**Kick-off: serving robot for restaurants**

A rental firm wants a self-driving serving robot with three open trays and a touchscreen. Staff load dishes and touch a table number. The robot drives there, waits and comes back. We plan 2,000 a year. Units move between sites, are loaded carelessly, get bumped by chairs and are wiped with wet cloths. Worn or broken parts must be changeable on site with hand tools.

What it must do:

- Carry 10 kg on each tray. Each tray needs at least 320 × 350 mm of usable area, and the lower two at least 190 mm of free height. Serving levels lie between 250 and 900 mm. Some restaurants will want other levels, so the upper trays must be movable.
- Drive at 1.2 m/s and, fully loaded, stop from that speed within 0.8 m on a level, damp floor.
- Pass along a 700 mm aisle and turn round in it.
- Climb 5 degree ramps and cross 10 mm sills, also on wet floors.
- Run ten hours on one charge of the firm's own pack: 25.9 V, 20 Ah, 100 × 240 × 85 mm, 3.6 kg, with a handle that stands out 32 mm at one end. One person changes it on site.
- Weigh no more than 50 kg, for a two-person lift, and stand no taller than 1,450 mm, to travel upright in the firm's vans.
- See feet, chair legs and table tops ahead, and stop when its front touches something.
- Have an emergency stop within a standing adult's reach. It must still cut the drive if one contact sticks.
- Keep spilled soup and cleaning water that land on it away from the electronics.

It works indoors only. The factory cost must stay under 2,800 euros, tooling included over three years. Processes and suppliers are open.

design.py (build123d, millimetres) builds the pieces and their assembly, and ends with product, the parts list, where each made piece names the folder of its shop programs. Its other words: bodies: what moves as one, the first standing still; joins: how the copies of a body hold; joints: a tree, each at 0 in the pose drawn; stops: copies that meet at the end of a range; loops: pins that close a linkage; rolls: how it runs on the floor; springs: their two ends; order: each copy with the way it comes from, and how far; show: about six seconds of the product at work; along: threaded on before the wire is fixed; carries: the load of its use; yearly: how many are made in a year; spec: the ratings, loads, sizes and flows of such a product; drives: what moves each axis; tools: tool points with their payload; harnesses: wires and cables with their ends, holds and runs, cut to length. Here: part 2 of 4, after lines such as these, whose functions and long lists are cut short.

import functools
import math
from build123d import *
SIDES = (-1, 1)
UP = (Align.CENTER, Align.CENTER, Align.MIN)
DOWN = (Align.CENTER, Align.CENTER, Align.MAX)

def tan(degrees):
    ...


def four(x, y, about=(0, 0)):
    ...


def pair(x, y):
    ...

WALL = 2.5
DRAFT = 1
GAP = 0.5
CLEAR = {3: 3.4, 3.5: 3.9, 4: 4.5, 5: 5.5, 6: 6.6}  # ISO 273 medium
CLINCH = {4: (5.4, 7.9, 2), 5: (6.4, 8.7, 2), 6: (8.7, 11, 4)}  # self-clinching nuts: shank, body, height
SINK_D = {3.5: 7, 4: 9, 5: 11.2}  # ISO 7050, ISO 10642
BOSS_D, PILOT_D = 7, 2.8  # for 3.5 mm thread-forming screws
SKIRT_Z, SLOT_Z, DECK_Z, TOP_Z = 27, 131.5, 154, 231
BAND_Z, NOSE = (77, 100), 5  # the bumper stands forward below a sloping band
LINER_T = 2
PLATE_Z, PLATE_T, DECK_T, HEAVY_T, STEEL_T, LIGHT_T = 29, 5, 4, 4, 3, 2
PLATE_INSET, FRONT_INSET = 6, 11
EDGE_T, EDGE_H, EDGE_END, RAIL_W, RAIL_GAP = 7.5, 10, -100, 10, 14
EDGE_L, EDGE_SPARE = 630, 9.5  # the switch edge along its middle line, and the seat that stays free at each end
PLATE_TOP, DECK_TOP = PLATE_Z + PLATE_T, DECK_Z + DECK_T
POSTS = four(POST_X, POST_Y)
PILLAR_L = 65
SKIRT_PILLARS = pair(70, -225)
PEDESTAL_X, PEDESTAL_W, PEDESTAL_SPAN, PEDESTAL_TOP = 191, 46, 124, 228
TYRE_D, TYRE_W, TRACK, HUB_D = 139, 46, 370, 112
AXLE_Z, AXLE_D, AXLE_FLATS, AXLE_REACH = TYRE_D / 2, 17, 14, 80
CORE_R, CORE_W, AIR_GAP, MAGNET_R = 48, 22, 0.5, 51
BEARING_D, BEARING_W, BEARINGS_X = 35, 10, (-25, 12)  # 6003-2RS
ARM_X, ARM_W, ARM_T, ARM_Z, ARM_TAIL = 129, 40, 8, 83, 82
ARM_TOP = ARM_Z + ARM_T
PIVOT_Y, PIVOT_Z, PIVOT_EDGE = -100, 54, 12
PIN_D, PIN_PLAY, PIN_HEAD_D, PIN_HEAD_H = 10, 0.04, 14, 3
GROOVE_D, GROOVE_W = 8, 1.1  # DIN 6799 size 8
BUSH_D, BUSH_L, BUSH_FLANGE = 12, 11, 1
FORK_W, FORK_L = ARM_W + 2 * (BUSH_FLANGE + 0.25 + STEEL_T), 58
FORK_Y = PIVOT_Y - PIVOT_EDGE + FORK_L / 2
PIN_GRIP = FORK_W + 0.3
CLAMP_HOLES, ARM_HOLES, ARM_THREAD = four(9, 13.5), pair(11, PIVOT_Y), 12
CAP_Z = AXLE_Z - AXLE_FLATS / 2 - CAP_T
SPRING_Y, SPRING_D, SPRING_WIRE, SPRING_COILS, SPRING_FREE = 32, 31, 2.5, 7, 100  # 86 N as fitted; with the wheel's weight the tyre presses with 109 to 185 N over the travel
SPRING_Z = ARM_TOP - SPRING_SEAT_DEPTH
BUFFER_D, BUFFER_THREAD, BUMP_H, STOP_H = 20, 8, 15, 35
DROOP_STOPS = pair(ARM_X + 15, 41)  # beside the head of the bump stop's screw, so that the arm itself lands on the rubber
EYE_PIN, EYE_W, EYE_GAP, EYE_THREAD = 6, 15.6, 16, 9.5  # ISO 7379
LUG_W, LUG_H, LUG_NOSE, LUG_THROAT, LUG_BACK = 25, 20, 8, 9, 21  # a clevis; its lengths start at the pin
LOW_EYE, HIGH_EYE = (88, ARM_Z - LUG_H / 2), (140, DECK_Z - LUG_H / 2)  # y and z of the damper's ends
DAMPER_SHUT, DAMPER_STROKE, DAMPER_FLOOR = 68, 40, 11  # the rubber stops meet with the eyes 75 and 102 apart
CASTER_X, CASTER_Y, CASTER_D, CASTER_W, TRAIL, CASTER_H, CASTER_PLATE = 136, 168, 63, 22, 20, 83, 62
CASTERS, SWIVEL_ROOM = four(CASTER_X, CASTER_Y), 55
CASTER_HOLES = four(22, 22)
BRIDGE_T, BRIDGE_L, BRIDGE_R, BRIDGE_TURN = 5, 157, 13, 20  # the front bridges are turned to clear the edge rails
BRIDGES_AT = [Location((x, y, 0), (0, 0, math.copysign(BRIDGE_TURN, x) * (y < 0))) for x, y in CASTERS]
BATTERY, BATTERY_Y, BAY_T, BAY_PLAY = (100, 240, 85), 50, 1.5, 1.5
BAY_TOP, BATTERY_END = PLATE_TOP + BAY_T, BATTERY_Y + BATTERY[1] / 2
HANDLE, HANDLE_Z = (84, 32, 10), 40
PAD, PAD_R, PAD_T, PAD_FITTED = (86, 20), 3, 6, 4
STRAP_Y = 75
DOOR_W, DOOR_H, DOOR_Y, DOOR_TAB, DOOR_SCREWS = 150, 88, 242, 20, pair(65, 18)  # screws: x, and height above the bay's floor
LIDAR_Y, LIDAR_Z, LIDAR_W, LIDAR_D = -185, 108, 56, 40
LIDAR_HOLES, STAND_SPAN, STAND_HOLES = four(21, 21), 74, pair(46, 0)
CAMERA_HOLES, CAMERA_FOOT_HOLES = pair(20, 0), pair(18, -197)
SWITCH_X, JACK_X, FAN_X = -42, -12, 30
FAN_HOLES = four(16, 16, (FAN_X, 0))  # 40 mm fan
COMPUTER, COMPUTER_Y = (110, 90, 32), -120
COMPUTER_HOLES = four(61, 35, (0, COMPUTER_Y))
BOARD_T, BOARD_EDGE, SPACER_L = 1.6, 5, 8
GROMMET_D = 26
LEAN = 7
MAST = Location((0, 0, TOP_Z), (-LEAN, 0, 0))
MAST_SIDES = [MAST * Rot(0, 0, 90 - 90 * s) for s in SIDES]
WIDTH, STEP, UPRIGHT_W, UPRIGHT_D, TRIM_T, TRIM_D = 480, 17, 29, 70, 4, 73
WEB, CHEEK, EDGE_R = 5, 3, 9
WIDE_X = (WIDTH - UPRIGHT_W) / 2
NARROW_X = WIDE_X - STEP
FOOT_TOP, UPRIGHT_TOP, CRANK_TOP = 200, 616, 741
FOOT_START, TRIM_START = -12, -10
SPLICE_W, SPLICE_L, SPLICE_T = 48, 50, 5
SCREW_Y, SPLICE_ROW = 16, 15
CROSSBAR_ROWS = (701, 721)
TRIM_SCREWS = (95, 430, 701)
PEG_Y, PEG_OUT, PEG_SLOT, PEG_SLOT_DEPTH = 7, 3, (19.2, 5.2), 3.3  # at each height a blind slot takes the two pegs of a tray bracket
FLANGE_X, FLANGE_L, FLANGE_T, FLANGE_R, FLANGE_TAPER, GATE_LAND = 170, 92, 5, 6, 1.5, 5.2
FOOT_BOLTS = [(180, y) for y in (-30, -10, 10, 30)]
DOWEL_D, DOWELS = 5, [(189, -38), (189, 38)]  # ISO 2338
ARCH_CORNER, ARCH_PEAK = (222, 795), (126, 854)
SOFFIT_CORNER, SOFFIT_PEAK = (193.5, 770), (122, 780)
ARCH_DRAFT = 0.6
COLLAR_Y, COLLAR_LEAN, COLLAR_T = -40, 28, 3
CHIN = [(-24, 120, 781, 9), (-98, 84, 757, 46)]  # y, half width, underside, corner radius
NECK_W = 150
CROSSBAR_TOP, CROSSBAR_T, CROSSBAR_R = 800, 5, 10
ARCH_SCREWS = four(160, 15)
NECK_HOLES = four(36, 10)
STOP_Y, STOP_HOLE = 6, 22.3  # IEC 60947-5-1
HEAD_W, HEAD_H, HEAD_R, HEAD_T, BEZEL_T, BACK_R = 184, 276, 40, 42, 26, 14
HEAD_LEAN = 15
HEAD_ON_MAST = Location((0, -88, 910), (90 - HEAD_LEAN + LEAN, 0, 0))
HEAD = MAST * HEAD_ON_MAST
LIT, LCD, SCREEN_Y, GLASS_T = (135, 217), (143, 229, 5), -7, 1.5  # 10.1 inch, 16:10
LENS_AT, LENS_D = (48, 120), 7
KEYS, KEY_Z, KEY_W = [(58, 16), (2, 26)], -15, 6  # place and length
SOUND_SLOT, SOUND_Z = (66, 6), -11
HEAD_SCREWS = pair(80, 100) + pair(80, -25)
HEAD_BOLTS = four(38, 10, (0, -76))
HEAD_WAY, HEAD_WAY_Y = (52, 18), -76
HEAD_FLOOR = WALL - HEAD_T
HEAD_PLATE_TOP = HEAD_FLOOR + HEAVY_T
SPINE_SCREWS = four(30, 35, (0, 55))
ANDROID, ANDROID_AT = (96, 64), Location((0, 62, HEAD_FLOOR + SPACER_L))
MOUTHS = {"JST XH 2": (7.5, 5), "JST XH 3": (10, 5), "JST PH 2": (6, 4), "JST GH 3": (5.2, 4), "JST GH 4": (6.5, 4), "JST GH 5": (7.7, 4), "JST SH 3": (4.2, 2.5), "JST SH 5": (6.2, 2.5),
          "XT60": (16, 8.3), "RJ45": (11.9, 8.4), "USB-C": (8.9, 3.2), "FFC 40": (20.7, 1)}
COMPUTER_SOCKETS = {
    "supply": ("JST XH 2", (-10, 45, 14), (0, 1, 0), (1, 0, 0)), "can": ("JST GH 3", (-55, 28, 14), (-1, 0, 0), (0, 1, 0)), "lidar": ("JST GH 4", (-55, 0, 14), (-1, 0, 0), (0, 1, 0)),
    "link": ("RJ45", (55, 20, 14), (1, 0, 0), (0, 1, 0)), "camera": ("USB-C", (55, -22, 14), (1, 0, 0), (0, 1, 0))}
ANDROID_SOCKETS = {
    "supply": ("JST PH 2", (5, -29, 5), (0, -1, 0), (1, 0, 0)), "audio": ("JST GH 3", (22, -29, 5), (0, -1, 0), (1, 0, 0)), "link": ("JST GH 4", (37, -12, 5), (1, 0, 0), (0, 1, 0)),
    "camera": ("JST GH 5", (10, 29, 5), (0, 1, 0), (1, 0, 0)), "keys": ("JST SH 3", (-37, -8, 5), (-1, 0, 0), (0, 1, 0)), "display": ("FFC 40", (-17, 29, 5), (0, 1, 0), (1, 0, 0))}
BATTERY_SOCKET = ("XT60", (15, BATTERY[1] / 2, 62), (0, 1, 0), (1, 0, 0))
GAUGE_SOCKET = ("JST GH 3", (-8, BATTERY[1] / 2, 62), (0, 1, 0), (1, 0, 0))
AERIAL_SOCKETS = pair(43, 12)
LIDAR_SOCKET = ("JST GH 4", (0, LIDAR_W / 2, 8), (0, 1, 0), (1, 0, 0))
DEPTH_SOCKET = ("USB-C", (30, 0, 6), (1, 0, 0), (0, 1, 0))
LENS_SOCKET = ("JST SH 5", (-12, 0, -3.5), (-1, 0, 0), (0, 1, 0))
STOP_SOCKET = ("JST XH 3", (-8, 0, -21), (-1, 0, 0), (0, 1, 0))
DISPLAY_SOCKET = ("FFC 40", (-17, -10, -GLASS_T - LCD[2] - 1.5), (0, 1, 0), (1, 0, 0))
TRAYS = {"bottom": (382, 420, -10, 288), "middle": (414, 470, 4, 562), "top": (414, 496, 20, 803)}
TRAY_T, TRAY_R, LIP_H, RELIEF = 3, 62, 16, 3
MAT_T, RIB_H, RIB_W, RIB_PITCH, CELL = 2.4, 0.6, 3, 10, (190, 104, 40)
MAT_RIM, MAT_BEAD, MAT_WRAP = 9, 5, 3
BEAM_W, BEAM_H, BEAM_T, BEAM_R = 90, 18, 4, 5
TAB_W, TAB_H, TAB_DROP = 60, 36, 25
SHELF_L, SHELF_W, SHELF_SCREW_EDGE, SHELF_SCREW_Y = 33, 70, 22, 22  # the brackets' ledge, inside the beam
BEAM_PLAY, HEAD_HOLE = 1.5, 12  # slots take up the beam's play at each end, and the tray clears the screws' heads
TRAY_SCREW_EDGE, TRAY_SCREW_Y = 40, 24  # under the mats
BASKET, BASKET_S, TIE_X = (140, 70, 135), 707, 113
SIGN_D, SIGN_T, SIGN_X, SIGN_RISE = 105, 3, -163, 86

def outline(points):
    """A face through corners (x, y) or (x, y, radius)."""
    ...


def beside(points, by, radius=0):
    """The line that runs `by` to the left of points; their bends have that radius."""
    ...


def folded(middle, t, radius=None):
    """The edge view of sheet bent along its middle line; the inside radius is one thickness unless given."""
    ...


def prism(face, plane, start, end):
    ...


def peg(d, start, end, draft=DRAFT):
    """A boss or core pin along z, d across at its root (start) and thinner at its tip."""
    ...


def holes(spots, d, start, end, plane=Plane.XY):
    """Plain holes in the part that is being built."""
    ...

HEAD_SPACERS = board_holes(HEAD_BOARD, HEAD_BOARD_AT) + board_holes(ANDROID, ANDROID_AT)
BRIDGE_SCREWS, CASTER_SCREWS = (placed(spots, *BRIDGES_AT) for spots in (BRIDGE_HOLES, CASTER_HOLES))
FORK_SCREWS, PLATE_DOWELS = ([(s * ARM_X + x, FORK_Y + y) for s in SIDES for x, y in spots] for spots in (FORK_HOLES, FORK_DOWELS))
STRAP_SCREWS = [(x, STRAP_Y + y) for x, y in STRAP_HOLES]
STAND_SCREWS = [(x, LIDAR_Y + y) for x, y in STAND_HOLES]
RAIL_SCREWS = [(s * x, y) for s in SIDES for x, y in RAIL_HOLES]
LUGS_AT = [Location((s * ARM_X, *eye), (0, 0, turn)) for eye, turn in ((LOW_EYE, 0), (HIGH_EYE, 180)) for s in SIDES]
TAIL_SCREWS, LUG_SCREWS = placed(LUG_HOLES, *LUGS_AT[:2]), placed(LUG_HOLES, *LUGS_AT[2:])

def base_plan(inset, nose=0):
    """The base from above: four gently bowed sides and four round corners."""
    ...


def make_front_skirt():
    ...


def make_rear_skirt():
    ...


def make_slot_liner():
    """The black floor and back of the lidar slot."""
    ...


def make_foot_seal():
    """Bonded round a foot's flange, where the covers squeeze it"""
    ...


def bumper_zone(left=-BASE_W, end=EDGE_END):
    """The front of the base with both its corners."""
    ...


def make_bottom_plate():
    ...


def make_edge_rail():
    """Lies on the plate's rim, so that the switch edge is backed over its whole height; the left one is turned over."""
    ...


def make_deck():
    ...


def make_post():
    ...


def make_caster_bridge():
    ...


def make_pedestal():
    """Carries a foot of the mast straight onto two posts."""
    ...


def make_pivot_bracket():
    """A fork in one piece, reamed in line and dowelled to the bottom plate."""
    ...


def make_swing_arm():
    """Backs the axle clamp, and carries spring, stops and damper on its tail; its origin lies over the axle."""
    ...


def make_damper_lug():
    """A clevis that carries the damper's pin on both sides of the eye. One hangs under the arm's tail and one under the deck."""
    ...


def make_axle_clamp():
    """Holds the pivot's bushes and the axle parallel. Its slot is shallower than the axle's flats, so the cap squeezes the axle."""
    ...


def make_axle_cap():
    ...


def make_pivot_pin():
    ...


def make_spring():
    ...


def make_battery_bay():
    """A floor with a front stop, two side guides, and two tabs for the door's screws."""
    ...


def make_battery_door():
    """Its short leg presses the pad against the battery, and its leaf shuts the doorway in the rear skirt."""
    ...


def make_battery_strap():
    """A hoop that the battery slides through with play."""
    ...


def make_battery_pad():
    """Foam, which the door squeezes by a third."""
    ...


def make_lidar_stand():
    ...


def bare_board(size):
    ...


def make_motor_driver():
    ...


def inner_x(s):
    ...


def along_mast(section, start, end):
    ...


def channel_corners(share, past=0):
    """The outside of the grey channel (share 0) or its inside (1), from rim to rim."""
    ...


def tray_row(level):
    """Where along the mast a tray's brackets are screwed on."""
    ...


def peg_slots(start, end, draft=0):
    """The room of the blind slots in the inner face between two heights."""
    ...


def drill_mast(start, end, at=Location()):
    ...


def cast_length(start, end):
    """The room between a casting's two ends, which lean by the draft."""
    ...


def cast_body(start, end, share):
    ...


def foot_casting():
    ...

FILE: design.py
def make_right_foot():
    with BuildPart() as foot:
        add(foot_casting())
        drill_mast(0, FOOT_TOP, Rot(-LEAN, 0, 0))
        holes(FOOT_BOLTS, CLEAR[6], PEDESTAL_TOP - TOP_Z, FLANGE_T)
        holes(DOWELS, DOWEL_D + 0.1, PEDESTAL_TOP - TOP_Z, FLANGE_T)
    return foot.part


def make_left_foot():
    with BuildPart() as foot:
        mirror(make_right_foot(), Plane.YZ)
    return foot.part


UPRIGHT_SECTION = channel_corners(0) + channel_corners(1)[::-1]


def make_upright():
    with BuildPart() as upright:
        with BuildSketch(Plane((WIDE_X, 0, FOOT_TOP))):
            add(outline(UPRIGHT_SECTION))
        extrude(amount=UPRIGHT_TOP - FOOT_TOP)
        add(peg_slots(FOOT_TOP, UPRIGHT_TOP), mode=Mode.SUBTRACT)
        drill_mast(FOOT_TOP, UPRIGHT_TOP)
    return upright.part


def knee_casting():
    with BuildPart() as crank:
        add(cast_body(UPRIGHT_TOP, CRANK_TOP, 0))
        add(cast_length(UPRIGHT_TOP, CRANK_TOP), mode=Mode.INTERSECT)
        add(cast_body(UPRIGHT_TOP, CRANK_TOP, 1), mode=Mode.SUBTRACT)
    return crank.part


def make_upright_knee():
    with BuildPart() as knee:
        add(knee_casting())
        drill_mast(UPRIGHT_TOP, CRANK_TOP)
    return knee.part


def make_splice_plate():
    with BuildPart() as plate:
        with BuildSketch():
            RectangleRounded(SPLICE_L, SPLICE_W, 3)
        extrude(amount=SPLICE_T)
        holes(four(SPLICE_ROW, SCREW_Y), 5, 0, SPLICE_T)
    return plate.part


def make_side_trim():
    """The white outer skin of a whole upright; it closes the cable channel."""
    face, rim, half, land = UPRIGHT_W / 2, UPRIGHT_W / 2 - TRIM_T, TRIM_D / 2, 3.5
    side = [(face, half - 0.15, 2.5), (rim, half), (rim, half - land), (face - WALL, half - land - 0.5)]
    with BuildPart() as trim:
        add(along_mast(outline(side + [(x, -y, *r) for x, y, *r in side[::-1]]), TRIM_START, CRANK_TOP - GAP / 2))
        for s in TRIM_SCREWS:
            with Locations(Location((inner_x(s) + WEB, 0, s), (0, 90, 0))):
                add(peg(BOSS_D, UPRIGHT_W - WEB - WALL, 0, 0.5))
                add(peg(PILOT_D, 0, UPRIGHT_W - WEB - WALL - 5, 0.5), mode=Mode.SUBTRACT)
    return trim.part


# ---------------------------------------------------------------- arch, in the mast's frame

def arch_profile(inset, low=CRANK_TOP):
    """The arch's outer line from the front, or one that lies so far inside it."""
    foot = WIDTH / 2 - STEP
    spread = (foot - ARCH_CORNER[0]) / (ARCH_CORNER[1] - CRANK_TOP)
    half = [(foot + spread * (CRANK_TOP - low), low), ARCH_CORNER, ARCH_PEAK]
    line = beside(half + [(-x, s) for x, s in half[::-1]], inset, 26)
    return outline([(line[0][0], low), *line[1:-1], (line[-1][0], low)])


def collar_plane(inset):
    return Plane((0, COLLAR_Y, ARCH_PEAK[1]), x_dir=(1, 0, 0), z_dir=(0, -1, tan(COLLAR_LEAN))).offset(-inset)


def under_cap(top, front, low=CRANK_TOP - 20):
    """All that lies so far under the cap's top and behind its sloping collar."""
    return prism(arch_profile(top, low), Plane.XZ, -150, 150).split(collar_plane(front), Keep.BOTTOM)


def chin(inset):
    """The scoop that reaches forward under the head."""
    top, sections = ARCH_PEAK[1] + 10, []
    for y, half, low, r in CHIN:
        x, s = half - inset, low + inset
        sections.append(Plane.XZ.offset(-y) * outline([(-x, s, r - inset), (x, s, r - inset), (x + 5, top), (-x - 5, top)]).outer_wire())
    return Solid.make_loft(sections, ruled=True)


@functools.cache
def arch_body(wall=0):
    """The grey part of the arch, running out past the cap."""
    low, top, far = CRANK_TOP - 3 - wall, ARCH_PEAK[1] + 5 + wall, WIDTH / 2 + wall
    half = [(inner_x(CRANK_TOP), low - 5), SOFFIT_CORNER, SOFFIT_PEAK]
    y0, y1 = (UPRIGHT_D / 2 - 0.3 - wall + (s - CRANK_TOP) * tan(ARCH_DRAFT) for s in (low, top))
    with BuildPart() as body:
        with BuildSketch(Plane.YZ):
            add(outline([(-y0, low), (y0, low), (y1, top), (-y1, top)]))
        extrude(amount=far, both=True)
        with BuildSketch(Plane.XZ):
            add(outline(beside(half + [(-x, s) for x, s in half[::-1]], -wall, 14)))
        extrude(amount=UPRIGHT_D, both=True, mode=Mode.SUBTRACT)
        fillet([e for e in body.edges() if abs(e.center().Y) > y0 - 1 and abs(e.center().X) < NARROW_X and e.center().Z < top - 1], EDGE_R - wall)
        add(chin(wall * 1.08))
    return body.part


def arch_well():
    return peg(9, SOFFIT_CORNER[1], CROSSBAR_TOP - CROSSBAR_T - WALL)


def make_arch_shell():
    seat = CROSSBAR_TOP - CROSSBAR_T
    with BuildPart() as wells:  # screwed from below
        with Locations(ARCH_SCREWS):
            add(peg(13, SOFFIT_CORNER[1], seat))
        add(arch_body(WALL / 2), mode=Mode.INTERSECT)
    with BuildPart() as shell:
        add(arch_body())
        add(under_cap(TRIM_T, COLLAR_T, CRANK_TOP), mode=Mode.INTERSECT)
        add(arch_body(WALL), mode=Mode.SUBTRACT)
        add(wells.part)
        with Locations(ARCH_SCREWS):
            add(arch_well(), mode=Mode.SUBTRACT)
        holes(ARCH_SCREWS, CLEAR[3.5], seat - WALL, seat)
    return shell.part


def neck(inset):
    """Where the cap runs forward to the back of the head."""
    x, top = NECK_W / 2 - inset, ARCH_PEAK[1] - inset
    return prism(outline([(-x - 2, CROSSBAR_TOP), (x + 2, CROSSBAR_TOP), (x, top, 6 - inset), (-x, top, 6 - inset)]), Plane.XZ, 30 - inset, 75)


def make_arch_cap():
    with BuildPart() as collar:
        add(chin(-0.8))
        add(under_cap(0, 0), mode=Mode.INTERSECT)
        split(bisect_by=Plane.XZ.offset(TRIM_D / 2 - 3), keep=Keep.TOP)
    with BuildPart() as bosses:
        with Locations(ARCH_SCREWS):
            add(peg(BOSS_D + 0.7, ARCH_PEAK[1], CROSSBAR_TOP, 0.5))
        add(under_cap(WALL / 2, 0), mode=Mode.INTERSECT)
    with BuildPart() as cap:
        with BuildSketch(Plane.XZ):
            add(arch_profile(0))
        extrude(amount=TRIM_D / 2, both=True)
        fillet([e for e in cap.edges() if abs(e.center().Y) > TRIM_D / 2 - 1 and e.center().Z > CRANK_TOP + 1], 2.5)
        add(collar.part)
        add(neck(0))
        add(under_cap(TRIM_T, COLLAR_T), mode=Mode.SUBTRACT)
        with BuildSketch(Plane.XZ):
            add(arch_profile(WALL))
            Rectangle(2 * NARROW_X, 2 * ARCH_PEAK[1], mode=Mode.INTERSECT)
        extrude(amount=TRIM_D / 2 - 4, both=True, mode=Mode.SUBTRACT)
        add(neck(WALL), mode=Mode.SUBTRACT)
        add(HEAD_ON_MAST * head_room(), mode=Mode.SUBTRACT)
        add(bosses.part)
        with Locations(ARCH_SCREWS):
            add(peg(PILOT_D, CROSSBAR_TOP, CROSSBAR_TOP + 16, 0.5), mode=Mode.SUBTRACT)
        holes([(0, STOP_Y)], STOP_HOLE, ARCH_PEAK[1] - 5, ARCH_PEAK[1] + 1)
    return cap.part


def make_crossbar():
    x, top, low = inner_x(CRANK_TOP) + WEB + CROSSBAR_T / 2, CROSSBAR_TOP - CROSSBAR_T / 2, CROSSBAR_ROWS[0] - 11
    with BuildPart() as bar:
        with BuildSketch(Plane.XZ):
            add(folded([(-x, low), (-x, top), (x, top), (x, low)], CROSSBAR_T, CROSSBAR_R))
        extrude(amount=SPLICE_W / 2, both=True)
        fillet(bar.edges().filter_by(Axis.X).group_by(Axis.Z)[0], 4)
        holes([(way * SCREW_Y, s) for s in CROSSBAR_ROWS for way in SIDES], 5, -WIDTH, WIDTH, Plane.YZ)
        holes([(0, TRIM_SCREWS[-1])], BOSS_D + 2, -WIDTH, WIDTH, Plane.YZ)
        holes(ARCH_SCREWS, CLEAR[4], CROSSBAR_TOP - CROSSBAR_T, CROSSBAR_TOP)
        holes(NECK_HOLES, 5, CROSSBAR_TOP - CROSSBAR_T, CROSSBAR_TOP)
    return bar.part


def make_head_bracket():
    back = HEAD_ON_MAST * Pos(0, 0, -HEAD_T)
    top = (back * Pos(0, HEAD_WAY_Y + 19, -HEAVY_T / 2)).position
    s = CROSSBAR_TOP + HEAVY_T / 2
    with BuildPart() as bracket:
        with BuildSketch(Plane.YZ):
            add(folded([(top.Y, top.Z), (top.Y - (top.Z - s) * tan(HEAD_LEAN - LEAN), s), (20, s)], HEAVY_T))
        extrude(amount=48, both=True)
        holes(NECK_HOLES, CLEAR[5], CROSSBAR_TOP, CROSSBAR_TOP + HEAVY_T)
        holes(HEAD_BOLTS, 4, -HEAVY_T - 1, 1, Plane(back))
        extrude(Plane(back).offset(1) * head_way(), -HEAVY_T - 2, mode=Mode.SUBTRACT)
    return bracket.part


# ---------------------------------------------------------------- head

def head_way(inset=0):
    w, h, y, r = HEAD_WAY[0] - 2 * inset, HEAD_WAY[1] - 2 * inset, HEAD_WAY_Y, 6 - inset
    return outline([(-w / 2, y - h / 2, r), (w / 2, y - h / 2, r), (w / 2, y + h / 2, r), (-w / 2, y + h / 2, r)])


def head_half(inset, depth, edge):
    """A body from the head's parting line forward (depth > 0) or back, with a rounded edge."""
    with BuildPart() as half:
        with BuildSketch(Plane((0, 0, -BEZEL_T), x_dir=(1, 0, 0), z_dir=(0, 0, depth))):
            RectangleRounded(HEAD_W - 2 * inset, HEAD_H - 2 * inset, HEAD_R - inset)
        extrude(amount=abs(depth), taper=DRAFT)
        fillet(half.edges().group_by(Axis.Z)[-1 if depth > 0 else 0], edge)
    return half.part


def head_room():
    with BuildPart() as room:
        with BuildSketch(Plane.XY.offset(-HEAD_T - GAP)):
            RectangleRounded(HEAD_W + 2 * GAP, HEAD_H + 2 * GAP, HEAD_R + GAP)
        extrude(amount=HEAD_T + 10)
        fillet(room.edges().group_by(Axis.Z)[0], BACK_R)
    return room.part


def bezel_openings():
    """Two keys in the left side, and the speakers' slot underneath."""
    with BuildPart() as keys:
        with BuildSketch(Plane.YZ.offset(4 - HEAD_W / 2)):
            for y, length in KEYS:
                with Locations((y, KEY_Z)):
                    SlotOverall(length + GAP, KEY_W + GAP)
        extrude(amount=-60)
    with BuildPart() as sound:
        with BuildSketch(Plane.XZ.offset(HEAD_H / 2 - 4)):
            with Locations((0, SOUND_Z)):
                SlotOverall(*SOUND_SLOT)
        extrude(amount=60)
    return keys.part, sound.part


def make_head_bezel():
    ledge = -GLASS_T - 2
    with BuildPart() as bezel:
        add(head_half(0, BEZEL_T, 1.2))
        add(head_half(WALL, BEZEL_T + ledge, 1), mode=Mode.SUBTRACT)
        with BuildSketch():
            RectangleRounded(HEAD_W - 4.5, HEAD_H - 4.5, HEAD_R - 2.25)
        extrude(amount=-GLASS_T, mode=Mode.SUBTRACT)
        with BuildSketch():
            with Locations((0, SCREEN_Y)):
                RectangleRounded(LCD[0] + 2, LCD[1] + 2, 1.5)
            with Locations(LENS_AT):
                Circle(LENS_D / 2 + 0.2)
        extrude(amount=ledge, mode=Mode.SUBTRACT)
        with Locations(HEAD_SCREWS):
            add(peg(BOSS_D, ledge, -BEZEL_T, 0.5))
            add(peg(PILOT_D, -BEZEL_T, ledge - 1, 0.5), mode=Mode.SUBTRACT)
        add(bezel_openings(), mode=Mode.SUBTRACT)
    return bezel.part


def head_well():
    return peg(8.5, -HEAD_T, -BEZEL_T - WALL)


def make_head_back():
    depth = BEZEL_T - HEAD_T
    with BuildPart() as wells:
        with Locations(HEAD_SCREWS):
            add(peg(12.5, -HEAD_T, -BEZEL_T))
        add(head_half(WALL / 2, depth + WALL / 2, BACK_R - WALL / 2), mode=Mode.INTERSECT)
    with BuildPart() as back:
        add(head_half(0, depth, BACK_R))
        add(head_half(WALL, depth + WALL, BACK_R - WALL), mode=Mode.SUBTRACT)
        add(wells.part)
        with Locations(HEAD_SCREWS):
            add(head_well(), mode=Mode.SUBTRACT)
        holes(HEAD_SCREWS, CLEAR[3.5], -BEZEL_T - WALL, -BEZEL_T)
        holes(HEAD_BOLTS, CLEAR[4], -HEAD_T, HEAD_FLOOR)
        for z, way in ((-HEAD_T, -1), (HEAD_FLOOR, 1)):  # a sleeve that keeps the cables off the metal's edges
            extrude(Pos(0, 0, z) * head_way(0.3), way * HEAVY_T, taper=DRAFT)
        extrude(Pos(0, 0, HEAD_PLATE_TOP) * head_way(1.6), -WALL - 2 * HEAVY_T, taper=DRAFT, mode=Mode.SUBTRACT)
        holes(SPINE_SCREWS, CLEAR[4], -HEAD_T, HEAD_FLOOR)
    return back.part


def make_head_plate():
    """The head's spine: it carries the boards, and takes a push on the screen down to the bracket."""
    with BuildPart() as plate:
        with BuildSketch():
            with Locations((0, -10)):
                RectangleRounded(110, 222, 8)
            add(head_way(), mode=Mode.SUBTRACT)
        extrude(amount=HEAVY_T)
        holes(HEAD_BOLTS, CLEAR[4], 0, HEAVY_T)
        holes(HEAD_SPACERS, 4.2, 0, HEAVY_T)
        holes(SPINE_SCREWS, 4, 0, HEAVY_T)
    return plate.part


# ---------------------------------------------------------------- trays

def tray_lips(level):
    """For each pair of lips: its section's plane, and the tray's size across and along it. The middle tray has side lips only."""
    w, d = TRAYS[level][:2]
    return [(Plane.XZ, w, d)] + [(Plane.YZ, d, w)] * (level != "middle")


def tray(level):
    (w, d), lips = TRAYS[level][:2], tray_lips(level)
    with BuildPart() as plate:
        with BuildSketch():
            RectangleRounded(w - 2 * MAT_WRAP, d - 2 * MAT_WRAP, TRAY_R - MAT_WRAP)
            for plane, across, along in lips:  # bend reliefs
                with Locations([plane.x_dir * (way * across / 2) for way in SIDES]):
                    Rectangle(5 * TRAY_T, along - 2 * TRAY_R, rotation=90 * plane.x_dir.Y, mode=Mode.SUBTRACT)
        extrude(amount=TRAY_T)
        for plane, across, along in lips:
            x = (across - TRAY_T) / 2
            with BuildSketch(plane):
                add(folded([(-x, LIP_H), (-x, TRAY_T / 2), (x, TRAY_T / 2), (x, LIP_H)], TRAY_T))
            extrude(amount=along / 2 - TRAY_R - RELIEF, both=True)
        fillet([e for e in plate.edges().group_by(Axis.Z)[-1] if e.length < TRAY_T + 1], 3)
        with Locations([(x, y, TRAY_T) for x, y in tray_screws(level)]):
            CounterSinkHole(CLEAR[4] / 2, SINK_D[4] / 2, TRAY_T + 1, 90)
        holes(on_tray(level, beam_slots(level)), HEAD_HOLE, 0, TRAY_T)
    return plate.part


def beam_y(level):
    return tray_row(level) * math.sin(math.radians(LEAN))


def beam_nuts(level):
    return four(inner_x(tray_row(level)) - TRAY_SCREW_EDGE, TRAY_SCREW_Y)


def beam_slots(level):
    return four(inner_x(tray_row(level)) - SHELF_SCREW_EDGE, SHELF_SCREW_Y)


def on_tray(level, spots):
    return [(x, y + beam_y(level) - TRAYS[level][2]) for x, y in spots]


def tray_screws(level):
    return on_tray(level, beam_nuts(level))


def make_top_tray():
    return tray("top")


def make_middle_tray():
    return tray("middle")


def make_bottom_tray():
    return tray("bottom")


def hexagon(inset):
    long, high, point = CELL
    y = high / 2 - inset
    tip = long / 2 - inset * math.hypot(point, high / 2) / (high / 2)
    x = tip - point * y / (high / 2)
    return outline([(tip, 0), (x, y), (-x, y), (-tip, 0), (-x, -y), (x, -y)]).outer_wire()


def mat(level, rim):
    """Silicone, with anti-slip ribs in nested hexagons. Its rounded rim holds spills, and reaches down over the sheet's edge where there is no lip."""
    (w, d), lips, seat = TRAYS[level][:2], tray_lips(level), MAT_WRAP - 0.3
    well = w - 6 * TRAY_T, d - (6 if len(lips) > 1 else 4) * TRAY_T, TRAY_R - 2 * TRAY_T
    rings = [Face(hexagon(i), [hexagon(i + RIB_W)]) for i in range(RIB_W, CELL[1] // 2 - RIB_W, RIB_PITCH)]
    cells = [(i * (CELL[0] - CELL[2]), j * CELL[1] / 2) for i in (-1, 0, 1) for j in range(-5, 6) if (i + j) % 2 == 0]
    with BuildPart() as pad:
        with BuildSketch(Plane.XY.offset(-TRAY_T)):
            RectangleRounded(w, d, TRAY_R)
        extrude(amount=TRAY_T + rim)
        fillet(pad.edges().group_by(Axis.Z)[-1], 3)
        fillet(pad.edges().group_by(Axis.Z)[0], 1.5)
        with BuildSketch():
            RectangleRounded(w - 2 * seat, d - 2 * seat, TRAY_R - seat)
        extrude(amount=-TRAY_T, mode=Mode.SUBTRACT)
        with BuildSketch():  # room for the lips
            for plane, across, along in lips:
                with Locations([plane.x_dir * (way * across / 2) for way in SIDES]):
                    Rectangle(4 * TRAY_T, along - 2 * (TRAY_R + RELIEF - GAP), rotation=90 * plane.x_dir.Y)
        extrude(amount=rim, both=True, mode=Mode.SUBTRACT)
        with BuildSketch(Plane.XY.offset(rim)):
            RectangleRounded(*well)
        extrude(amount=MAT_T - rim, taper=10, mode=Mode.SUBTRACT)
        with BuildSketch(Plane.XY.offset(MAT_T)):
            with Locations(cells):
                add(rings)
            RectangleRounded(well[0] - 9, well[1] - 9, well[2] - 4.5, mode=Mode.INTERSECT)
        extrude(amount=RIB_H)
    return pad.part


def make_top_mat():
    return mat("top", MAT_BEAD)


def make_middle_mat():
    return mat("middle", MAT_RIM)


def make_bottom_mat():
    return mat("bottom", MAT_BEAD)


def tray_beam(level):
    """A shallow channel under a tray. It drops over the ledges of two brackets, and is screwed down through slots."""
    y, z = (BEAM_W - BEAM_T) / 2, -BEAM_T / 2
    with BuildPart() as beam:
        with BuildSketch(Plane.YZ):
            add(folded([(-y, -BEAM_H), (-y, z), (y, z), (y, -BEAM_H)], BEAM_T, BEAM_R))
        extrude(amount=inner_x(tray_row(level)) - BEAM_PLAY, both=True)
        fillet(beam.edges().filter_by(Axis.Y).group_by(Axis.Z)[0], 4)
        holes(beam_nuts(level), CLINCH[4][0], -BEAM_T, 0)
        with BuildSketch():
            with Locations(beam_slots(level)):
                SlotCenterToCenter(2 * BEAM_PLAY, CLEAR[5])
        extrude(amount=-BEAM_T, mode=Mode.SUBTRACT)
    return beam.part


def make_wide_beam():
    return tray_beam("top")


def make_narrow_beam():
    return tray_beam("bottom")


def tab_holes(y):
    """Two holes in a bracket's tab, square to the leaning mast: y and z."""
    return [tuple((Pos(0, 0, -TAB_DROP) * Rot(-LEAN, 0, 0) * Pos(0, way * y, 0)).position)[1:] for way in SIDES]


def make_right_bracket():
    """Two pegs locate it in the upright's slot. Its origin lies on the upright's face, level with the tray's underside."""
    x, z, neck = -BEAM_T / 2, -1.5 * BEAM_T, BEAM_R + 2 * BEAM_T
    with BuildPart() as bracket:
        with BuildSketch(Plane.XZ):
            add(folded([(-SHELF_L, z), (x, z), (x, -TAB_H)], BEAM_T, BEAM_R))
        extrude(amount=TAB_W / 2, both=True)
        fillet(bracket.edges().filter_by(Axis.X).group_by(Axis.Z)[0], 6)
        with BuildSketch(Plane.XY.offset(-BEAM_T)):
            with Locations((-(SHELF_L + neck) / 2, 0)):
                RectangleRounded(SHELF_L - neck, SHELF_W, 3)
        extrude(amount=-BEAM_T)
        holes([(-SHELF_SCREW_EDGE, way * SHELF_SCREW_Y) for way in SIDES], CLINCH[5][0], -2 * BEAM_T, 0)
        holes(tab_holes(SCREW_Y), CLEAR[5], -BEAM_T, 0, Plane.YZ)
        holes(tab_holes(PEG_Y), DOWEL_D, -BEAM_T, 0, Plane.YZ)
    return bracket.part


def make_left_bracket():
    with BuildPart() as bracket:
        mirror(make_right_bracket(), Plane.YZ)
    return bracket.part


def make_sign():
    with BuildPart() as sign:
        Cylinder(SIGN_D / 2, SIGN_T, align=UP)
    return sign.part


# ---------------------------------------------------------------- bought parts

def turned(points, axis=Axis.Z):
    """A round part from its half section (radius, height); about x, (length, radius)."""
    with BuildPart() as part:
        with BuildSketch(Plane.XZ):
            add(outline(points))
        revolve(axis=axis)
    return part.part


def block(w, d, h, r=1, at=(0, 0, 0)):
    with BuildPart() as part:
        with BuildSketch(Plane(at)):
            RectangleRounded(w, d, r)
        extrude(amount=h)
    return part.part

@functools.cache
def make_screw(kind, d, length):
    r, tip = d / 2, [(0, -length), (0.4 * d, -length), (d / 2, 0.1 * d - length)]
    wide, high, key = {"ISO4762": {5: (8.5, 5, 4), 6: (10, 6, 5)}, "ISO7380": {3: (5.7, 1.65, 2), 4: (7.6, 2.2, 2.5), 5: (9.5, 2.75, 3), 6: (10.5, 3.3, 4)},
                       "ISO10642": {4: (SINK_D[4], 0, 2.5), 5: (SINK_D[5], 0, 3), 3.5: (SINK_D[3.5], 0, 2)}, "TAPPING": {3.5: (6.6, 2.9, 2.5)}}[kind][d]
    head = {"ISO4762": [(r, 0), (wide / 2, 0), (wide / 2, high, 0.5)], "ISO10642": [(r, r - wide / 2), (wide / 2, 0)],
            "ISO7380": [(r, 0), (wide / 2, 0), (wide / 2, 0.3 * high), (0.3 * wide, high)], "TAPPING": [(r, 0), (wide / 2, 0), (wide / 2, high, 1.4)]}[kind]
    with BuildPart() as screw:
        add(turned(tip + head + [(0, high)]))
        with BuildSketch(Plane.XY.offset(high)):
            RegularPolygon(key / 2, 6, major_radius=False)
        extrude(amount=-0.55 * key, mode=Mode.SUBTRACT)
    return screw.part


def sockets(*every):
    """Their mouths, in the part that is being built."""
    for plug, at, out, row in every:
        add(Plane(at, x_dir=row, z_dir=out) * block(*MOUTHS[plug], -4, 0.3), mode=Mode.SUBTRACT)


def make_clinch_nut(d):
    shank, body, high = CLINCH[d]
    return turned([(d / 2, -0.9), (shank / 2, -0.9), (shank / 2, 0), (body / 2, 0), (body / 2, high), (d / 2, high)])


def make_clinch_standoff():
    return turned([(1.5, 0), (2.1, 0), (2.1, SPACER_L), (1.5, SPACER_L)])


def make_hexagon(flats, length, d, depth, stud=0):
    """A nut, or a male-female spacer."""
    with BuildPart() as part:
        with BuildSketch():
            RegularPolygon(flats / 2, 6, major_radius=False)
        extrude(amount=length)
        holes([(0, 0)], d, length - depth, length)
        if stud:
            Cylinder(d / 2, stud, align=DOWN)
    return part.part


def make_buffer(height):
    return turned([(0, BUFFER_THREAD), (3, BUFFER_THREAD), (3, 0), (BUFFER_D / 2, 0), (BUFFER_D / 2, height, 3), (0, height)])


def make_bush():
    r, out = PIN_D / 2 + 0.01, BUSH_D / 2 + 0.02
    return turned([(r, -BUSH_FLANGE), (9, -BUSH_FLANGE), (9, 0), (out, 0), (out, BUSH_L - 0.5), (out - 0.3, BUSH_L), (r, BUSH_L)])


def make_circlip():
    with BuildPart() as clip:
        with BuildSketch():
            Circle(8)
            Circle(GROOVE_D / 2, mode=Mode.SUBTRACT)
            add(outline([(0, -3), (9, -4), (9, 4), (0, 3)]), mode=Mode.SUBTRACT)
        extrude(amount=1)
    return clip.part


def make_grommet():
    r = GROMMET_D / 2
    return turned([(r - 2, -2, 1), (r + 3, -2, 1), (r + 3, 0), (r, 0), (r, DECK_T), (r + 3, DECK_T), (r + 3, DECK_T + 2, 1), (r - 2, DECK_T + 2, 1)])


def ring(inner, outer, start, end, r=0):
    """A ring about x, by its radii and its faces."""
    return turned([(start, inner, r), (start, outer, r), (end, outer, r), (end, inner, r)], Axis.X)


def make_motor_stator():
    """The axle with its two flats, and the slotted core on it."""
    r = AXLE_D / 2
    with BuildPart() as stator:
        add(turned([(-AXLE_REACH, 0), (-AXLE_REACH, r - 0.5), (0.5 - AXLE_REACH, r), (-15, r), (-15, 11), (-4, 11), (-4, 28), (-CORE_W / 2, 28), (-CORE_W / 2, CORE_R),
                    (CORE_W / 2, CORE_R), (CORE_W / 2, 28), (4, 28), (4, 11), (12, 11), (12, r), (22, r), (22, 0)], Axis.X))
        with Locations([(-AXLE_REACH, 0, way * (AXLE_FLATS + 4) / 2) for way in SIDES]):
            Box(2 * (AXLE_REACH - TRACK / 2 + ARM_X) + ARM_W, AXLE_D, 4, mode=Mode.SUBTRACT)
        with BuildSketch(Plane.YZ):
            with PolarLocations(CORE_R - 7, 27):
                Rectangle(16, 4)
        extrude(amount=CORE_W / 2, both=True, mode=Mode.SUBTRACT)
    return stator.part


def make_motor_rotor():
    """The drum and its two covers, with the bearings' seats."""
    r, w, seat = HUB_D / 2, TYRE_W / 2, BEARING_D / 2
    return turned([(-27, AXLE_D / 2 + 0.1), (-27, 22, 1), (-w, 27), (-w, r), (w, r), (w, 27), (25, 22), (25, 0), (22.5, 0), (22.5, 15), (22, 15), (22, seat), (12, seat), (12, 22),
                   (19, 24), (19, MAGNET_R), (-19, MAGNET_R), (-19, 24), (-15, 22), (-15, seat), (-25, seat), (-25, 15), (-25.5, 15), (-25.5, AXLE_D / 2 + 0.1)], Axis.X)


def damper_eye():
    return ring(EYE_PIN / 2 + 0.03, 6, -EYE_W / 2, EYE_W / 2)


def make_damper_body():
    mouth = 9 - DAMPER_SHUT
    with BuildPart() as body:
        add([damper_eye(), turned([(0, -4), (4, -4), (4, -8), (7, -8, 1), (7, mouth, 1), (2.03, mouth), (2.03, -DAMPER_FLOOR), (0, -DAMPER_FLOOR)])])
    return body.part


def make_damper_rod():
    with BuildPart() as rod:
        add([damper_eye(), turned([(0, 4), (2, 4), (2, DAMPER_SHUT - DAMPER_FLOOR), (0, DAMPER_SHUT - DAMPER_FLOOR)])])
    return rod.part


def make_shoulder_screw():
    with BuildPart() as screw:
        add(turned([(0, -EYE_THREAD), (2.5, -EYE_THREAD), (2.5, 0), (EYE_PIN / 2, 0), (EYE_PIN / 2, LUG_W), (5, LUG_W), (5, LUG_W + 4.5, 0.5), (0, LUG_W + 4.5)]))
        with BuildSketch(Plane.XY.offset(LUG_W + 4.5)):
            RegularPolygon(1.5, 6, major_radius=False)
        extrude(amount=-2.5, mode=Mode.SUBTRACT)
    return screw.part


def make_tyre():
    r, w = TYRE_D / 2, TYRE_W / 2
    grooves = [p for x in (-12, -5, 5, 12) for p in ((x - 1, r), (x - 0.5, r - 1.5), (x + 0.5, r - 1.5), (x + 1, r))]
    return turned([(-w, HUB_D / 2), (-w, r, 7), *grooves, (w, r, 7), (w, HUB_D / 2)], Axis.X)


def make_caster_plate():
    with BuildPart() as plate:
        add(block(CASTER_PLATE, CASTER_PLATE, -2.5, 6))
        add(turned([(0, -2.5), (19, -2.5), (19, -7), (5, -7), (5, -10.1), (12, -10.1), (12, -13, 1), (0, -13)]))
        holes(CASTER_HOLES, CLEAR[6], -3, 0)
    return plate.part


def make_caster_fork():
    axle, half = CASTER_D / 2 - CASTER_H, CASTER_W / 2 + 2
    with BuildPart() as fork:
        with BuildSketch(Plane.YZ):
            add(outline([(-14, -9), (14, -9), (TRAIL + 12, axle - 8, 6), (TRAIL - 7, axle - 8, 6)]))
        extrude(amount=half + 2.5, both=True)
        Box(2 * half, 4 * CASTER_D, 4 * CASTER_D, mode=Mode.SUBTRACT)
        add(turned([(5.04, -7.02), (22, -7.02, 2), (22, -10.05), (5.04, -10.05)]))
        with Locations((0, TRAIL, axle)):
            Cylinder(4, 2 * half + 7, rotation=(0, 90, 0))
    return fork.part


def make_caster_wheel():
    r, w = CASTER_D / 2, CASTER_W / 2
    side = [(w + 1.8, 4.04), (w + 1.8, 9), (w - 3, 11), (w - 3, r - 11), (w, r - 9), (w, r, 5)]
    return turned(side + [(-x, *rest) for x, *rest in side[::-1]], Axis.X)


def make_battery():
    """Its handle is at the sockets' end: the wrong way round it meets the bay's stop, and the door won't shut."""
    w, reach, high = HANDLE
    with BuildPart() as battery:
        add(block(*BATTERY, 5))
        fillet(battery.edges().filter_by(Plane.XY), 3)
        with BuildSketch(Plane((0, BATTERY[1] / 2, HANDLE_Z))):
            RectangleRounded(w, 2 * reach, 10)
            RectangleRounded(w - 10, 2 * reach - 10, 5, mode=Mode.SUBTRACT)
        extrude(amount=high)
        sockets(BATTERY_SOCKET, GAUGE_SOCKET)
    return battery.part


def make_switch_edge():
    """Runs round both front corners behind the front skirt, whose rim gives under a knock."""
    with BuildPart() as edge:
        with BuildSketch():
            add(base_plan(FRONT_INSET - EDGE_T, NOSE))
            add(base_plan(FRONT_INSET, NOSE), mode=Mode.SUBTRACT)
            add(bumper_zone(end=EDGE_END - EDGE_SPARE), mode=Mode.INTERSECT)
        extrude(amount=EDGE_H)
    return edge.part


def make_lidar():
    with BuildPart() as lidar:
        add(block(LIDAR_W, LIDAR_W, 21, 6))
        add(turned([(0, 21), (LIDAR_D / 2, 21), (LIDAR_D / 2 - 1, 43, 3), (0, 43)]))
        holes(LIDAR_HOLES, 3, 0, 8)
        sockets(LIDAR_SOCKET)
    return lidar.part


def make_depth_camera():
    with BuildPart() as camera:
        add(block(60, 17, 12, 4))
        holes(pair(20, 0) + pair(7, 0), 7, 11, 12)
        holes(CAMERA_HOLES, 3, 0, 6)
        sockets(DEPTH_SOCKET)
    return camera.part


def make_computer():
    w, d, h = COMPUTER
    with BuildPart() as computer:
        add(block(w, d, h, 4))
        add(block(w + 24, d, 2, 4))
        with Locations([(x, 0, h) for x in range(-45, 46, 6)]):
            Box(3.5, d, 6, align=DOWN, mode=Mode.SUBTRACT)
        holes([(x, y - COMPUTER_Y) for x, y in COMPUTER_HOLES], CLEAR[4], 0, 2)
        sockets(*COMPUTER_SOCKETS.values())
    return computer.part


def make_fan():
    with BuildPart() as fan:
        add(block(40, 40, -10, 3))
        holes([(0, 0)], 38, -10, 0)
        Cylinder(10, 10, align=DOWN)
        with Locations([Location((0, 0, -9), (0, 0, a)) for a in (45, 135)]):
            Box(39, 2, 2)
        with Locations([Rot(0, 0, a) * Location((13.5, 0, -4), (35, 0, 0)) for a in range(0, 360, 60)]):
            Box(9, 8, 0.8)
        holes([(x - FAN_X, y) for x, y in FAN_HOLES], 3, -10, 0)
    return fan.part


def make_main_switch():
    with BuildPart() as switch:
        add([block(21, 15, 2), block(19, 12.7, -11, 0.3), block(7.8, 4.8, -17.1, 0.3)])
        extrude(Plane.XZ * outline([(-8, 2), (8, 2), (8, 5), (0, 3.2), (-8, 3)]), 5, both=True)
    return switch.part


def make_charge_socket():
    return turned([(0, -13), (3.25, -13), (3.25, -8), (4, -8), (4, 0), (5, 0), (5, 2), (2.8, 2), (2.8, -7), (1, -7), (1, 0), (0, 0)])


def make_stop_button():
    with BuildPart() as button:
        add(turned([(0, -14), (11, -14), (11, 0), (14.5, 0), (14.5, 5), (10, 6), (10, 13), (19, 13), (19, 22, 4), (5, 24), (0, 24)]))
        add(block(16, 14, -27))
        sockets(STOP_SOCKET)
    return button.part


def make_cover_glass():
    with BuildPart() as glass:
        add(block(HEAD_W - 5.5, HEAD_H - 5.5, -GLASS_T, HEAD_R - 2.75))
        add(block(*LIT, -GLASS_T, 2, (0, SCREEN_Y, 0)), mode=Mode.SUBTRACT)
        holes([LENS_AT], LENS_D + 1, -GLASS_T, 0)
    return glass.part


def make_display_panel():
    with BuildPart() as panel:
        add([block(*LIT, -GLASS_T, 2, (0, SCREEN_Y, 0)), block(LCD[0], LCD[1], -LCD[2], 1, (0, SCREEN_Y, -GLASS_T))])
        add(block(26, 6, 3, 0.3, Vector(DISPLAY_SOCKET[1]) - (0, 3, 1.5)))
        sockets(DISPLAY_SOCKET)
    return panel.part


def make_head_camera():
    with BuildPart() as camera:
        add(block(24, 14, -6))
        Cylinder(LENS_D / 2, GLASS_T + 1.5, align=UP)
        sockets(LENS_SOCKET)
    return camera.part


def make_key_strip():
    with BuildPart() as keys:
        add(block(86, 12, -3, 1, (28, 0, 0)))
        add([block(length, KEY_W, WALL + 1, KEY_W / 2 - 0.1, (y, 0, 0)) for y, length in KEYS])
    return keys.part


def make_android_module():
    with BuildPart() as module:
        add(bare_board(ANDROID))
        add(block(ANDROID[0] - 22, ANDROID[1] - 6, 8))
        sockets(*ANDROID_SOCKETS.values())
        with Locations([(*p, BOARD_T) for p in AERIAL_SOCKETS]):
            Cylinder(1, 1.2, align=UP)
    return module.part


def make_basket():
    w, d, h = BASKET
    with BuildPart() as basket:
        add([block(w, d, h - 8, 8, (0, 0, 8)), block(w - 8, d - 8, 8, 8), block(w + 5, d + 5, 4, 10, (0, 0, 7))])
        add(block(w - 3, d - 3, h, 6.5, (0, 0, 9.5)), mode=Mode.SUBTRACT)
        add(block(w - 11, d - 11, 8, 6.5), mode=Mode.SUBTRACT)
        with BuildSketch(Plane.XZ):
            with Locations((0, 52)):
                with GridLocations(10, 10, 12, 6):
                    Rectangle(4, 4)
        extrude(amount=d, both=True, mode=Mode.SUBTRACT)
        add(block(2 * TIE_X + 16, 2, 40, 0.5, (0, 1 - d / 2, h - 40)))  # hanging bar
    return basket.part


def make_basket_tie():
    back = TRIM_D / 2 + 2
    loop = [(back, 779.9), (back, 854), (-40, 854), (-51.5, 832.5), (-49.5, 800), (-40, 779.9)]
    lines = [beside(loop[-1:] + loop + loop[:1], by, 2)[1:-1] for by in (-1, 0)]
    with BuildPart() as tie:
        with BuildSketch(Plane.YZ):
            add(outline(lines[0]))
            add(outline(lines[1]), mode=Mode.SUBTRACT)
        extrude(amount=1.25, both=True)
        add(block(4.6, 3.5, 4.5, 0.8, (0, -52, 806)))  # its head
    return tie.part


def make_sign_clip():
    jaw = SIGN_RISE - SIGN_D / 2
    with BuildPart() as clip:
        add(turned([(0, 0), (10, 0), (10, 10, 2), (3, 12), (3, 17), (7, 20, 2), (7, 26, 2), (3, 29), (0, 29)]))
        add(block(18, 7, 24, 2, (0, 0, 28)))
        with Locations((0, 0, jaw)):
            Box(20, SIGN_T, 30, align=UP, mode=Mode.SUBTRACT)
    return clip.part


def make_dish(d, h, foot, stand=8):
    r, f = d / 2, foot / 2
    belly, waist = f + 0.65 * (r - f), stand + 0.38 * (h - stand)
    return turned([(0, 0), (f, 0), (f, stand), (belly, waist, h), (r, h - 3), (r, h, 1), (r - 5, h, 1), (belly - 4, waist + 3, h), (f - 3, stand + 3), (0, stand)])


def make_large_bowl():
    """Slanting flutes run round its belly."""
    with BuildPart() as bowl:
        add(make_dish(225, 68, 105))
        with PolarLocations(0, 36):
            with Locations(Location((92.5, 0, 32.5), (0, 46, 0)) * Rot(-25, 0, 0)):
                Cylinder(4, 60, mode=Mode.SUBTRACT)
    return bowl.part


def make_tie_mount():
    with BuildPart() as mount:
        add([block(16, 16, 1.5, 2), block(6, 6, 5, 0.5)])
        with Locations((0, 0, 2.5)):
            Box(8, 3.6, 2, mode=Mode.SUBTRACT)
    return mount.part


# ---------------------------------------------------------------- assembly

def on(spots, z, frame=Location()):
    return [frame * Pos(x, y, z) for x, y in spots]


def under(spots, z, frame=Location()):
    return [frame * Location((x, y, z), (180, 0, 0)) for x, y in spots]


def handed(z, t):
    """A flat piece on the left, turned over, and on the right."""
    return [Location((0, 0, z + t), (0, 180, 0)), Pos(0, 0, z)]


def about(centres, spots):
    return [(cx + x, cy + y) for cx, cy in centres for x, y in spots]


def tray_at(level, rise=0):
    return Pos(0, TRAYS[level][2], TRAYS[level][3] + rise)


def beam_at(level, side=0):
    """The middle of a beam's top, or the upright's face at one of its ends."""
    return Pos(side * inner_x(tray_row(level)), beam_y(level), TRAYS[level][3])


TURNED_ROUND = [Rot(0, 0, 90 - 90 * s) for s in SIDES]
WHEELS_AT = [side * Pos(TRACK / 2, 0, AXLE_Z) for side in TURNED_ROUND]
ARMS = pair(ARM_X, 0)
DAMPER_LEAN = Rot(-math.degrees(math.atan2(HIGH_EYE[0] - LOW_EYE[0], HIGH_EYE[1] - LOW_EYE[1])), 0, 0)
DAMPER_PINS = [Location((s * (ARM_X - LUG_W / 2), *eye), (0, 90 * s, 0)) for eye in (LOW_EYE, HIGH_EYE) for s in SIDES]
FOOT_SPOTS = [(s * x, y) for s in SIDES for x, y in FOOT_BOLTS]
BATTERY_AT = Pos(0, BATTERY_Y, BAY_TOP)
DOOR = Location((0, DOOR_Y, BAY_TOP), (90, 0, 0))  # z points into the base
BEAM_ENDS = [side * Location((inner_x(s), 0, s), (0, -90, 90)) for side in MAST_SIDES for s in map(tray_row, TRAYS)]  # z points away from the upright
SERVED = TRAY_T + MAT_T + RIB_H
KEYS_AT = Location((WALL - HEAD_W / 2 + (BEZEL_T + KEY_Z) * tan(DRAFT), 0, KEY_Z), (0, DRAFT - 90, 90))
SPEAKERS = pair(22, -109)
ANTENNAS = pair(66, 40)
# Tie mounts from the deck up each side of the mast, six amid the deck, one behind the lidar, three on the bottom plate and two in the head; a cable runs along their y
CABLE_Y = -15
DECK_TIES = [Location((122, -84, DECK_TOP), (0, 0, -65)), Location((180, -36, DECK_TOP), (0, 0, -50))]
MAST_TIES = [Location((inner_x(s) + WEB + under_it, CABLE_Y, s), (0, 90, 90))
             for s, under_it in ((15, 0), (115, 0), (275, 0), (375, 0), (485, 0), (UPRIGHT_TOP, SPLICE_T), (762, CROSSBAR_T))] + [Location((110, 0, CROSSBAR_TOP), (0, 0, 90))]
TIES = [frame * side * at for side in TURNED_ROUND for frame, row in ((Location(), DECK_TIES), (MAST, MAST_TIES)) for at in row]
TIES += [Location((x, y, DECK_TOP), (0, 0, turn)) for x, y, turn in ((0, 0, 0), (17, 0, 0), (-17, 0, 0), (-48, -54, -60), (-52, 54, 90), (58, -54, 90))]
TIES += [Pos(-55, -115, SLOT_Z) * Rot(0, 0, 55) * Rot(0, 180, 0)] + on([(0, -216), (0, -145)], PLATE_TOP) + [Location((-62, -92, PLATE_TOP), (0, 0, 65))]
TIES += [HEAD * Pos(-42, -48, HEAD_PLATE_TOP), HEAD * Pos(66, -2, HEAD_FLOOR)]

if __name__ == "__main__":
    bridge, caster_plate, caster_fork, caster_wheel = make_caster_bridge(), make_caster_plate(), make_caster_fork(), make_caster_wheel()
    bracket, arm, clamp, pin, bush, circlip, spring = make_pivot_bracket(), make_swing_arm(), make_axle_clamp(), make_pivot_pin(), make_bush(), make_circlip(), make_spring()
    stator, rotor, tyre, bump_stop, long_stop = make_motor_stator(), make_motor_rotor(), make_tyre(), make_buffer(BUMP_H), make_buffer(STOP_H)
    winding, magnets, encoder = ring(32, CORE_R - 3, -2, 2, 1.5), ring(CORE_R + AIR_GAP, MAGNET_R, -12, 12), ring(11, 30, -12.6, -CORE_W / 2)
    inner_ring, outer_ring = ring(AXLE_D / 2, 13, 0, BEARING_W, 0.3), ring(13.03, BEARING_D / 2, 0, BEARING_W, 0.3)
    damper_body, damper_rod, shoulder_screw, lug = make_damper_body(), make_damper_rod(), make_shoulder_screw(), make_damper_lug()
    axle_cap, rail, foot_seal, left_bracket, right_bracket = make_axle_cap(), make_edge_rail(), make_foot_seal(), make_left_bracket(), make_right_bracket()
    dowel = turned([(0, 0), (DOWEL_D / 2, 0, 0.5), (DOWEL_D / 2, 8, 0.5), (0, 8)])
    post, pedestal, grommet, driver = make_post(), make_pedestal(), make_grommet(), make_motor_driver()
    upright, crank, splice, trim, wide_beam, basket_tie = make_upright(), make_upright_knee(), make_splice_plate(), make_side_trim(), make_wide_beam(), make_basket_tie()
    nut_4, nut_5, nut_6, standoff, lock_nut = make_clinch_nut(4), make_clinch_nut(5), make_clinch_nut(6), make_clinch_standoff(), make_hexagon(8, 6.2, 5, 6.2)
    spacer, pillar, long_pillar = make_hexagon(5.5, SPACER_L, 3, 6, 5), make_hexagon(7, PILLAR_L, 4, 10, 6), make_hexagon(7, SLOT_Z - WALL - PLATE_TOP, 4, 10, 6)
    speaker, antenna, tie_mount = block(36, 20, 16, 4), block(12, 45, 0.5), make_tie_mount()
    assembly = Compound(children=[
        Pos(0, 0, PLATE_Z) * make_bottom_plate(),  # Bottom plate-1
        *[at * Pos(0, 0, PLATE_TOP) * bridge for at in BRIDGES_AT],  # Caster bridge
        *[at * make_screw("ISO7380", 5, 10) for at in on(BRIDGE_SCREWS, PLATE_TOP + BRIDGE_T)],  # Bridge screw
        *[at * nut_6 for at in on(CASTER_SCREWS, CASTER_H + BRIDGE_T)],  # Caster nut
        *[at * Pos(0, 0, CASTER_H) * caster_plate for at in BRIDGES_AT],  # Caster plate
        *[at * caster_fork for at in on(CASTERS, CASTER_H)],  # Caster fork
        *[at * caster_wheel for at in on(about(CASTERS, [(0, TRAIL)]), CASTER_D / 2)],  # Caster wheel
        *[at * make_screw("ISO4762", 6, 12) for at in under(CASTER_SCREWS, CASTER_H - 2.5)],  # Caster screw
        *[at * dowel for at in on(PLATE_DOWELS, PLATE_Z)],  # Bracket dowel
        *[at * bracket for at in on(pair(ARM_X, FORK_Y), PLATE_TOP)],  # Pivot bracket
        *[at * make_screw("ISO7380", 5, 8) for at in on(FORK_SCREWS, PLATE_TOP + STEEL_T)],  # Bracket screw
        *[at * arm for at in on(ARMS, ARM_Z)],  # Swing arm
        *[at * make_screw("ISO4762", 5, 16) for at in on(about(ARMS, ARM_HOLES), ARM_TOP)],  # Arm screw
        *[Location((x + s * ARM_W / 2, PIVOT_Y, PIVOT_Z), (0, -90 * s, 0)) * bush for x, _ in ARMS for s in SIDES],  # Pivot bush
        *[Location((s * (ARM_X + FORK_W / 2), PIVOT_Y, PIVOT_Z), (0, -90 * s, 0)) * pin for s in SIDES],  # Pivot pin
        *[Location((s * (ARM_X + FORK_W / 2 - PIN_GRIP - 0.05), PIVOT_Y, PIVOT_Z), (0, -90 * s, 90 + 90 * s)) * circlip for s in SIDES],  # Circlip
        *[at * stator for at in WHEELS_AT],  # Motor stator
        *[at * Pos(s * (CORE_W / 2 + 2), 0, 0) * winding for at in WHEELS_AT for s in SIDES],  # Motor winding
        *[at * encoder for at in WHEELS_AT],  # Motor encoder
        *[at * Pos(x, 0, 0) * inner_ring for at in WHEELS_AT for x in BEARINGS_X],  # Bearing inner ring
        *[at * Pos(x, 0, 0) * outer_ring for at in WHEELS_AT for x in BEARINGS_X],  # Bearing outer ring
        *[at * magnets for at in WHEELS_AT],  # Motor magnets
        *[at * rotor for at in WHEELS_AT],  # Motor rotor
        *[at * tyre for at in WHEELS_AT],  # Tyre
        *[at * clamp for at in on(ARMS, ARM_Z)],  # Axle clamp
        *[at * axle_cap for at in on(ARMS, CAP_Z)],  # Axle cap
        *[at * make_screw("ISO4762", 5, 40) for at in under(about(ARMS, CLAMP_HOLES), CAP_Z)],  # Clamp screw
        *[at * spring for at in on(pair(ARM_X, SPRING_Y), SPRING_Z)],  # Spring
        *[at * bump_stop for at in on(pair(ARM_X, SPRING_Y), SPRING_Z)],  # Bump stop
        *[at * long_stop for at in under(pair(ARM_X, SPRING_Y), DECK_Z)],  # Deck stop
        *[at * long_stop for at in on(DROOP_STOPS, PLATE_TOP)],  # Droop stop
        *[at * make_screw("ISO7380", 6, 10) for at in on(pair(ARM_X, SPRING_Y), DECK_TOP)],  # Bump screw
        *[at * make_screw("ISO7380", 6, 12) for at in under(DROOP_STOPS, PLATE_Z) + under(pair(ARM_X, SPRING_Y), ARM_Z)],  # Droop screw
        *[Pos(s * ARM_X, *HIGH_EYE) * DAMPER_LEAN * damper_body for s in SIDES],  # Damper body
        *[Pos(s * ARM_X, *LOW_EYE) * DAMPER_LEAN * damper_rod for s in SIDES],  # Damper rod
        *[at * shoulder_screw for at in DAMPER_PINS],  # Damper screw
        *[at * Rot(180, 0, 0) * lock_nut for at in DAMPER_PINS],  # Damper nut
        *[at * lug for at in LUGS_AT],  # Damper lug
        *[at * make_screw("ISO7380", 5, 16) for at in on(TAIL_SCREWS, ARM_TOP) + on(LUG_SCREWS, DECK_TOP)],  # Lug screw
        *[at * rail for at in handed(PLATE_TOP, EDGE_H - PLATE_T)],  # Edge rail
        *[at * make_screw("ISO7380", 4, 10) for at in on(RAIL_SCREWS, PLATE_Z + EDGE_H)],  # Rail screw
        Pos(0, 0, PLATE_Z) * make_switch_edge(),  # Switch edge-1
        Pos(0, 0, PLATE_TOP) * make_battery_bay(),  # Battery bay-1
        BATTERY_AT * make_battery(),  # Battery-1
        DOOR * Pos(0, DOOR_SCREWS[0][1], DOOR_Y - BATTERY_END - PAD_FITTED) * make_battery_pad(),  # Battery pad-1
        Pos(0, STRAP_Y, BAY_TOP) * make_battery_strap(),  # Battery strap-1
        *[at * make_screw("ISO7380", 4, 8) for at in on(STRAP_SCREWS, PLATE_TOP + 2 * BAY_T)],  # Strap screw
        Pos(0, 0, BAY_TOP) * make_battery_door(),  # Battery door-1
        *[at * nut_4 for at in on(DOOR_SCREWS, LIGHT_T + BAY_T, DOOR)],  # Door nut
        *[at * make_screw("ISO7380", 4, 10) for at in under(DOOR_SCREWS, 0, DOOR)],  # Door screw
        Pos(0, LIDAR_Y, PLATE_TOP) * make_lidar_stand(),  # Lidar stand-1
        Pos(0, LIDAR_Y, LIDAR_Z) * make_lidar(),  # Lidar-1
        *[at * make_screw("ISO7380", 3, 8) for at in under(about([(0, LIDAR_Y)], LIDAR_HOLES), LIDAR_Z - LIGHT_T)],  # Lidar screw
        *[at * make_screw("ISO7380", 4, 8) for at in on(STAND_SCREWS, PLATE_TOP + LIGHT_T)],  # Stand screw
        *[at * post for at in on(POSTS, PLATE_TOP)],  # Post
        *[at * make_screw("ISO7380", 6, 16) for at in under(POSTS, PLATE_Z) + on(POSTS, DECK_TOP + HEAVY_T)],  # Post screw
        *[at * long_pillar for at in on(SKIRT_PILLARS, PLATE_TOP)],  # Long pillar
        Location() * make_front_skirt(),  # Front skirt-1
        Location() * make_rear_skirt(),  # Rear skirt-1
        Pos(0, 0, SLOT_Z) * make_slot_liner(),  # Slot liner-1
        *[at * make_screw("ISO7380", 4, 12) for at in on(SKIRT_PILLARS, SLOT_Z + LINER_T)],  # Liner screw
        Pos(0, 0, DECK_Z) * make_deck(),  # Deck-1
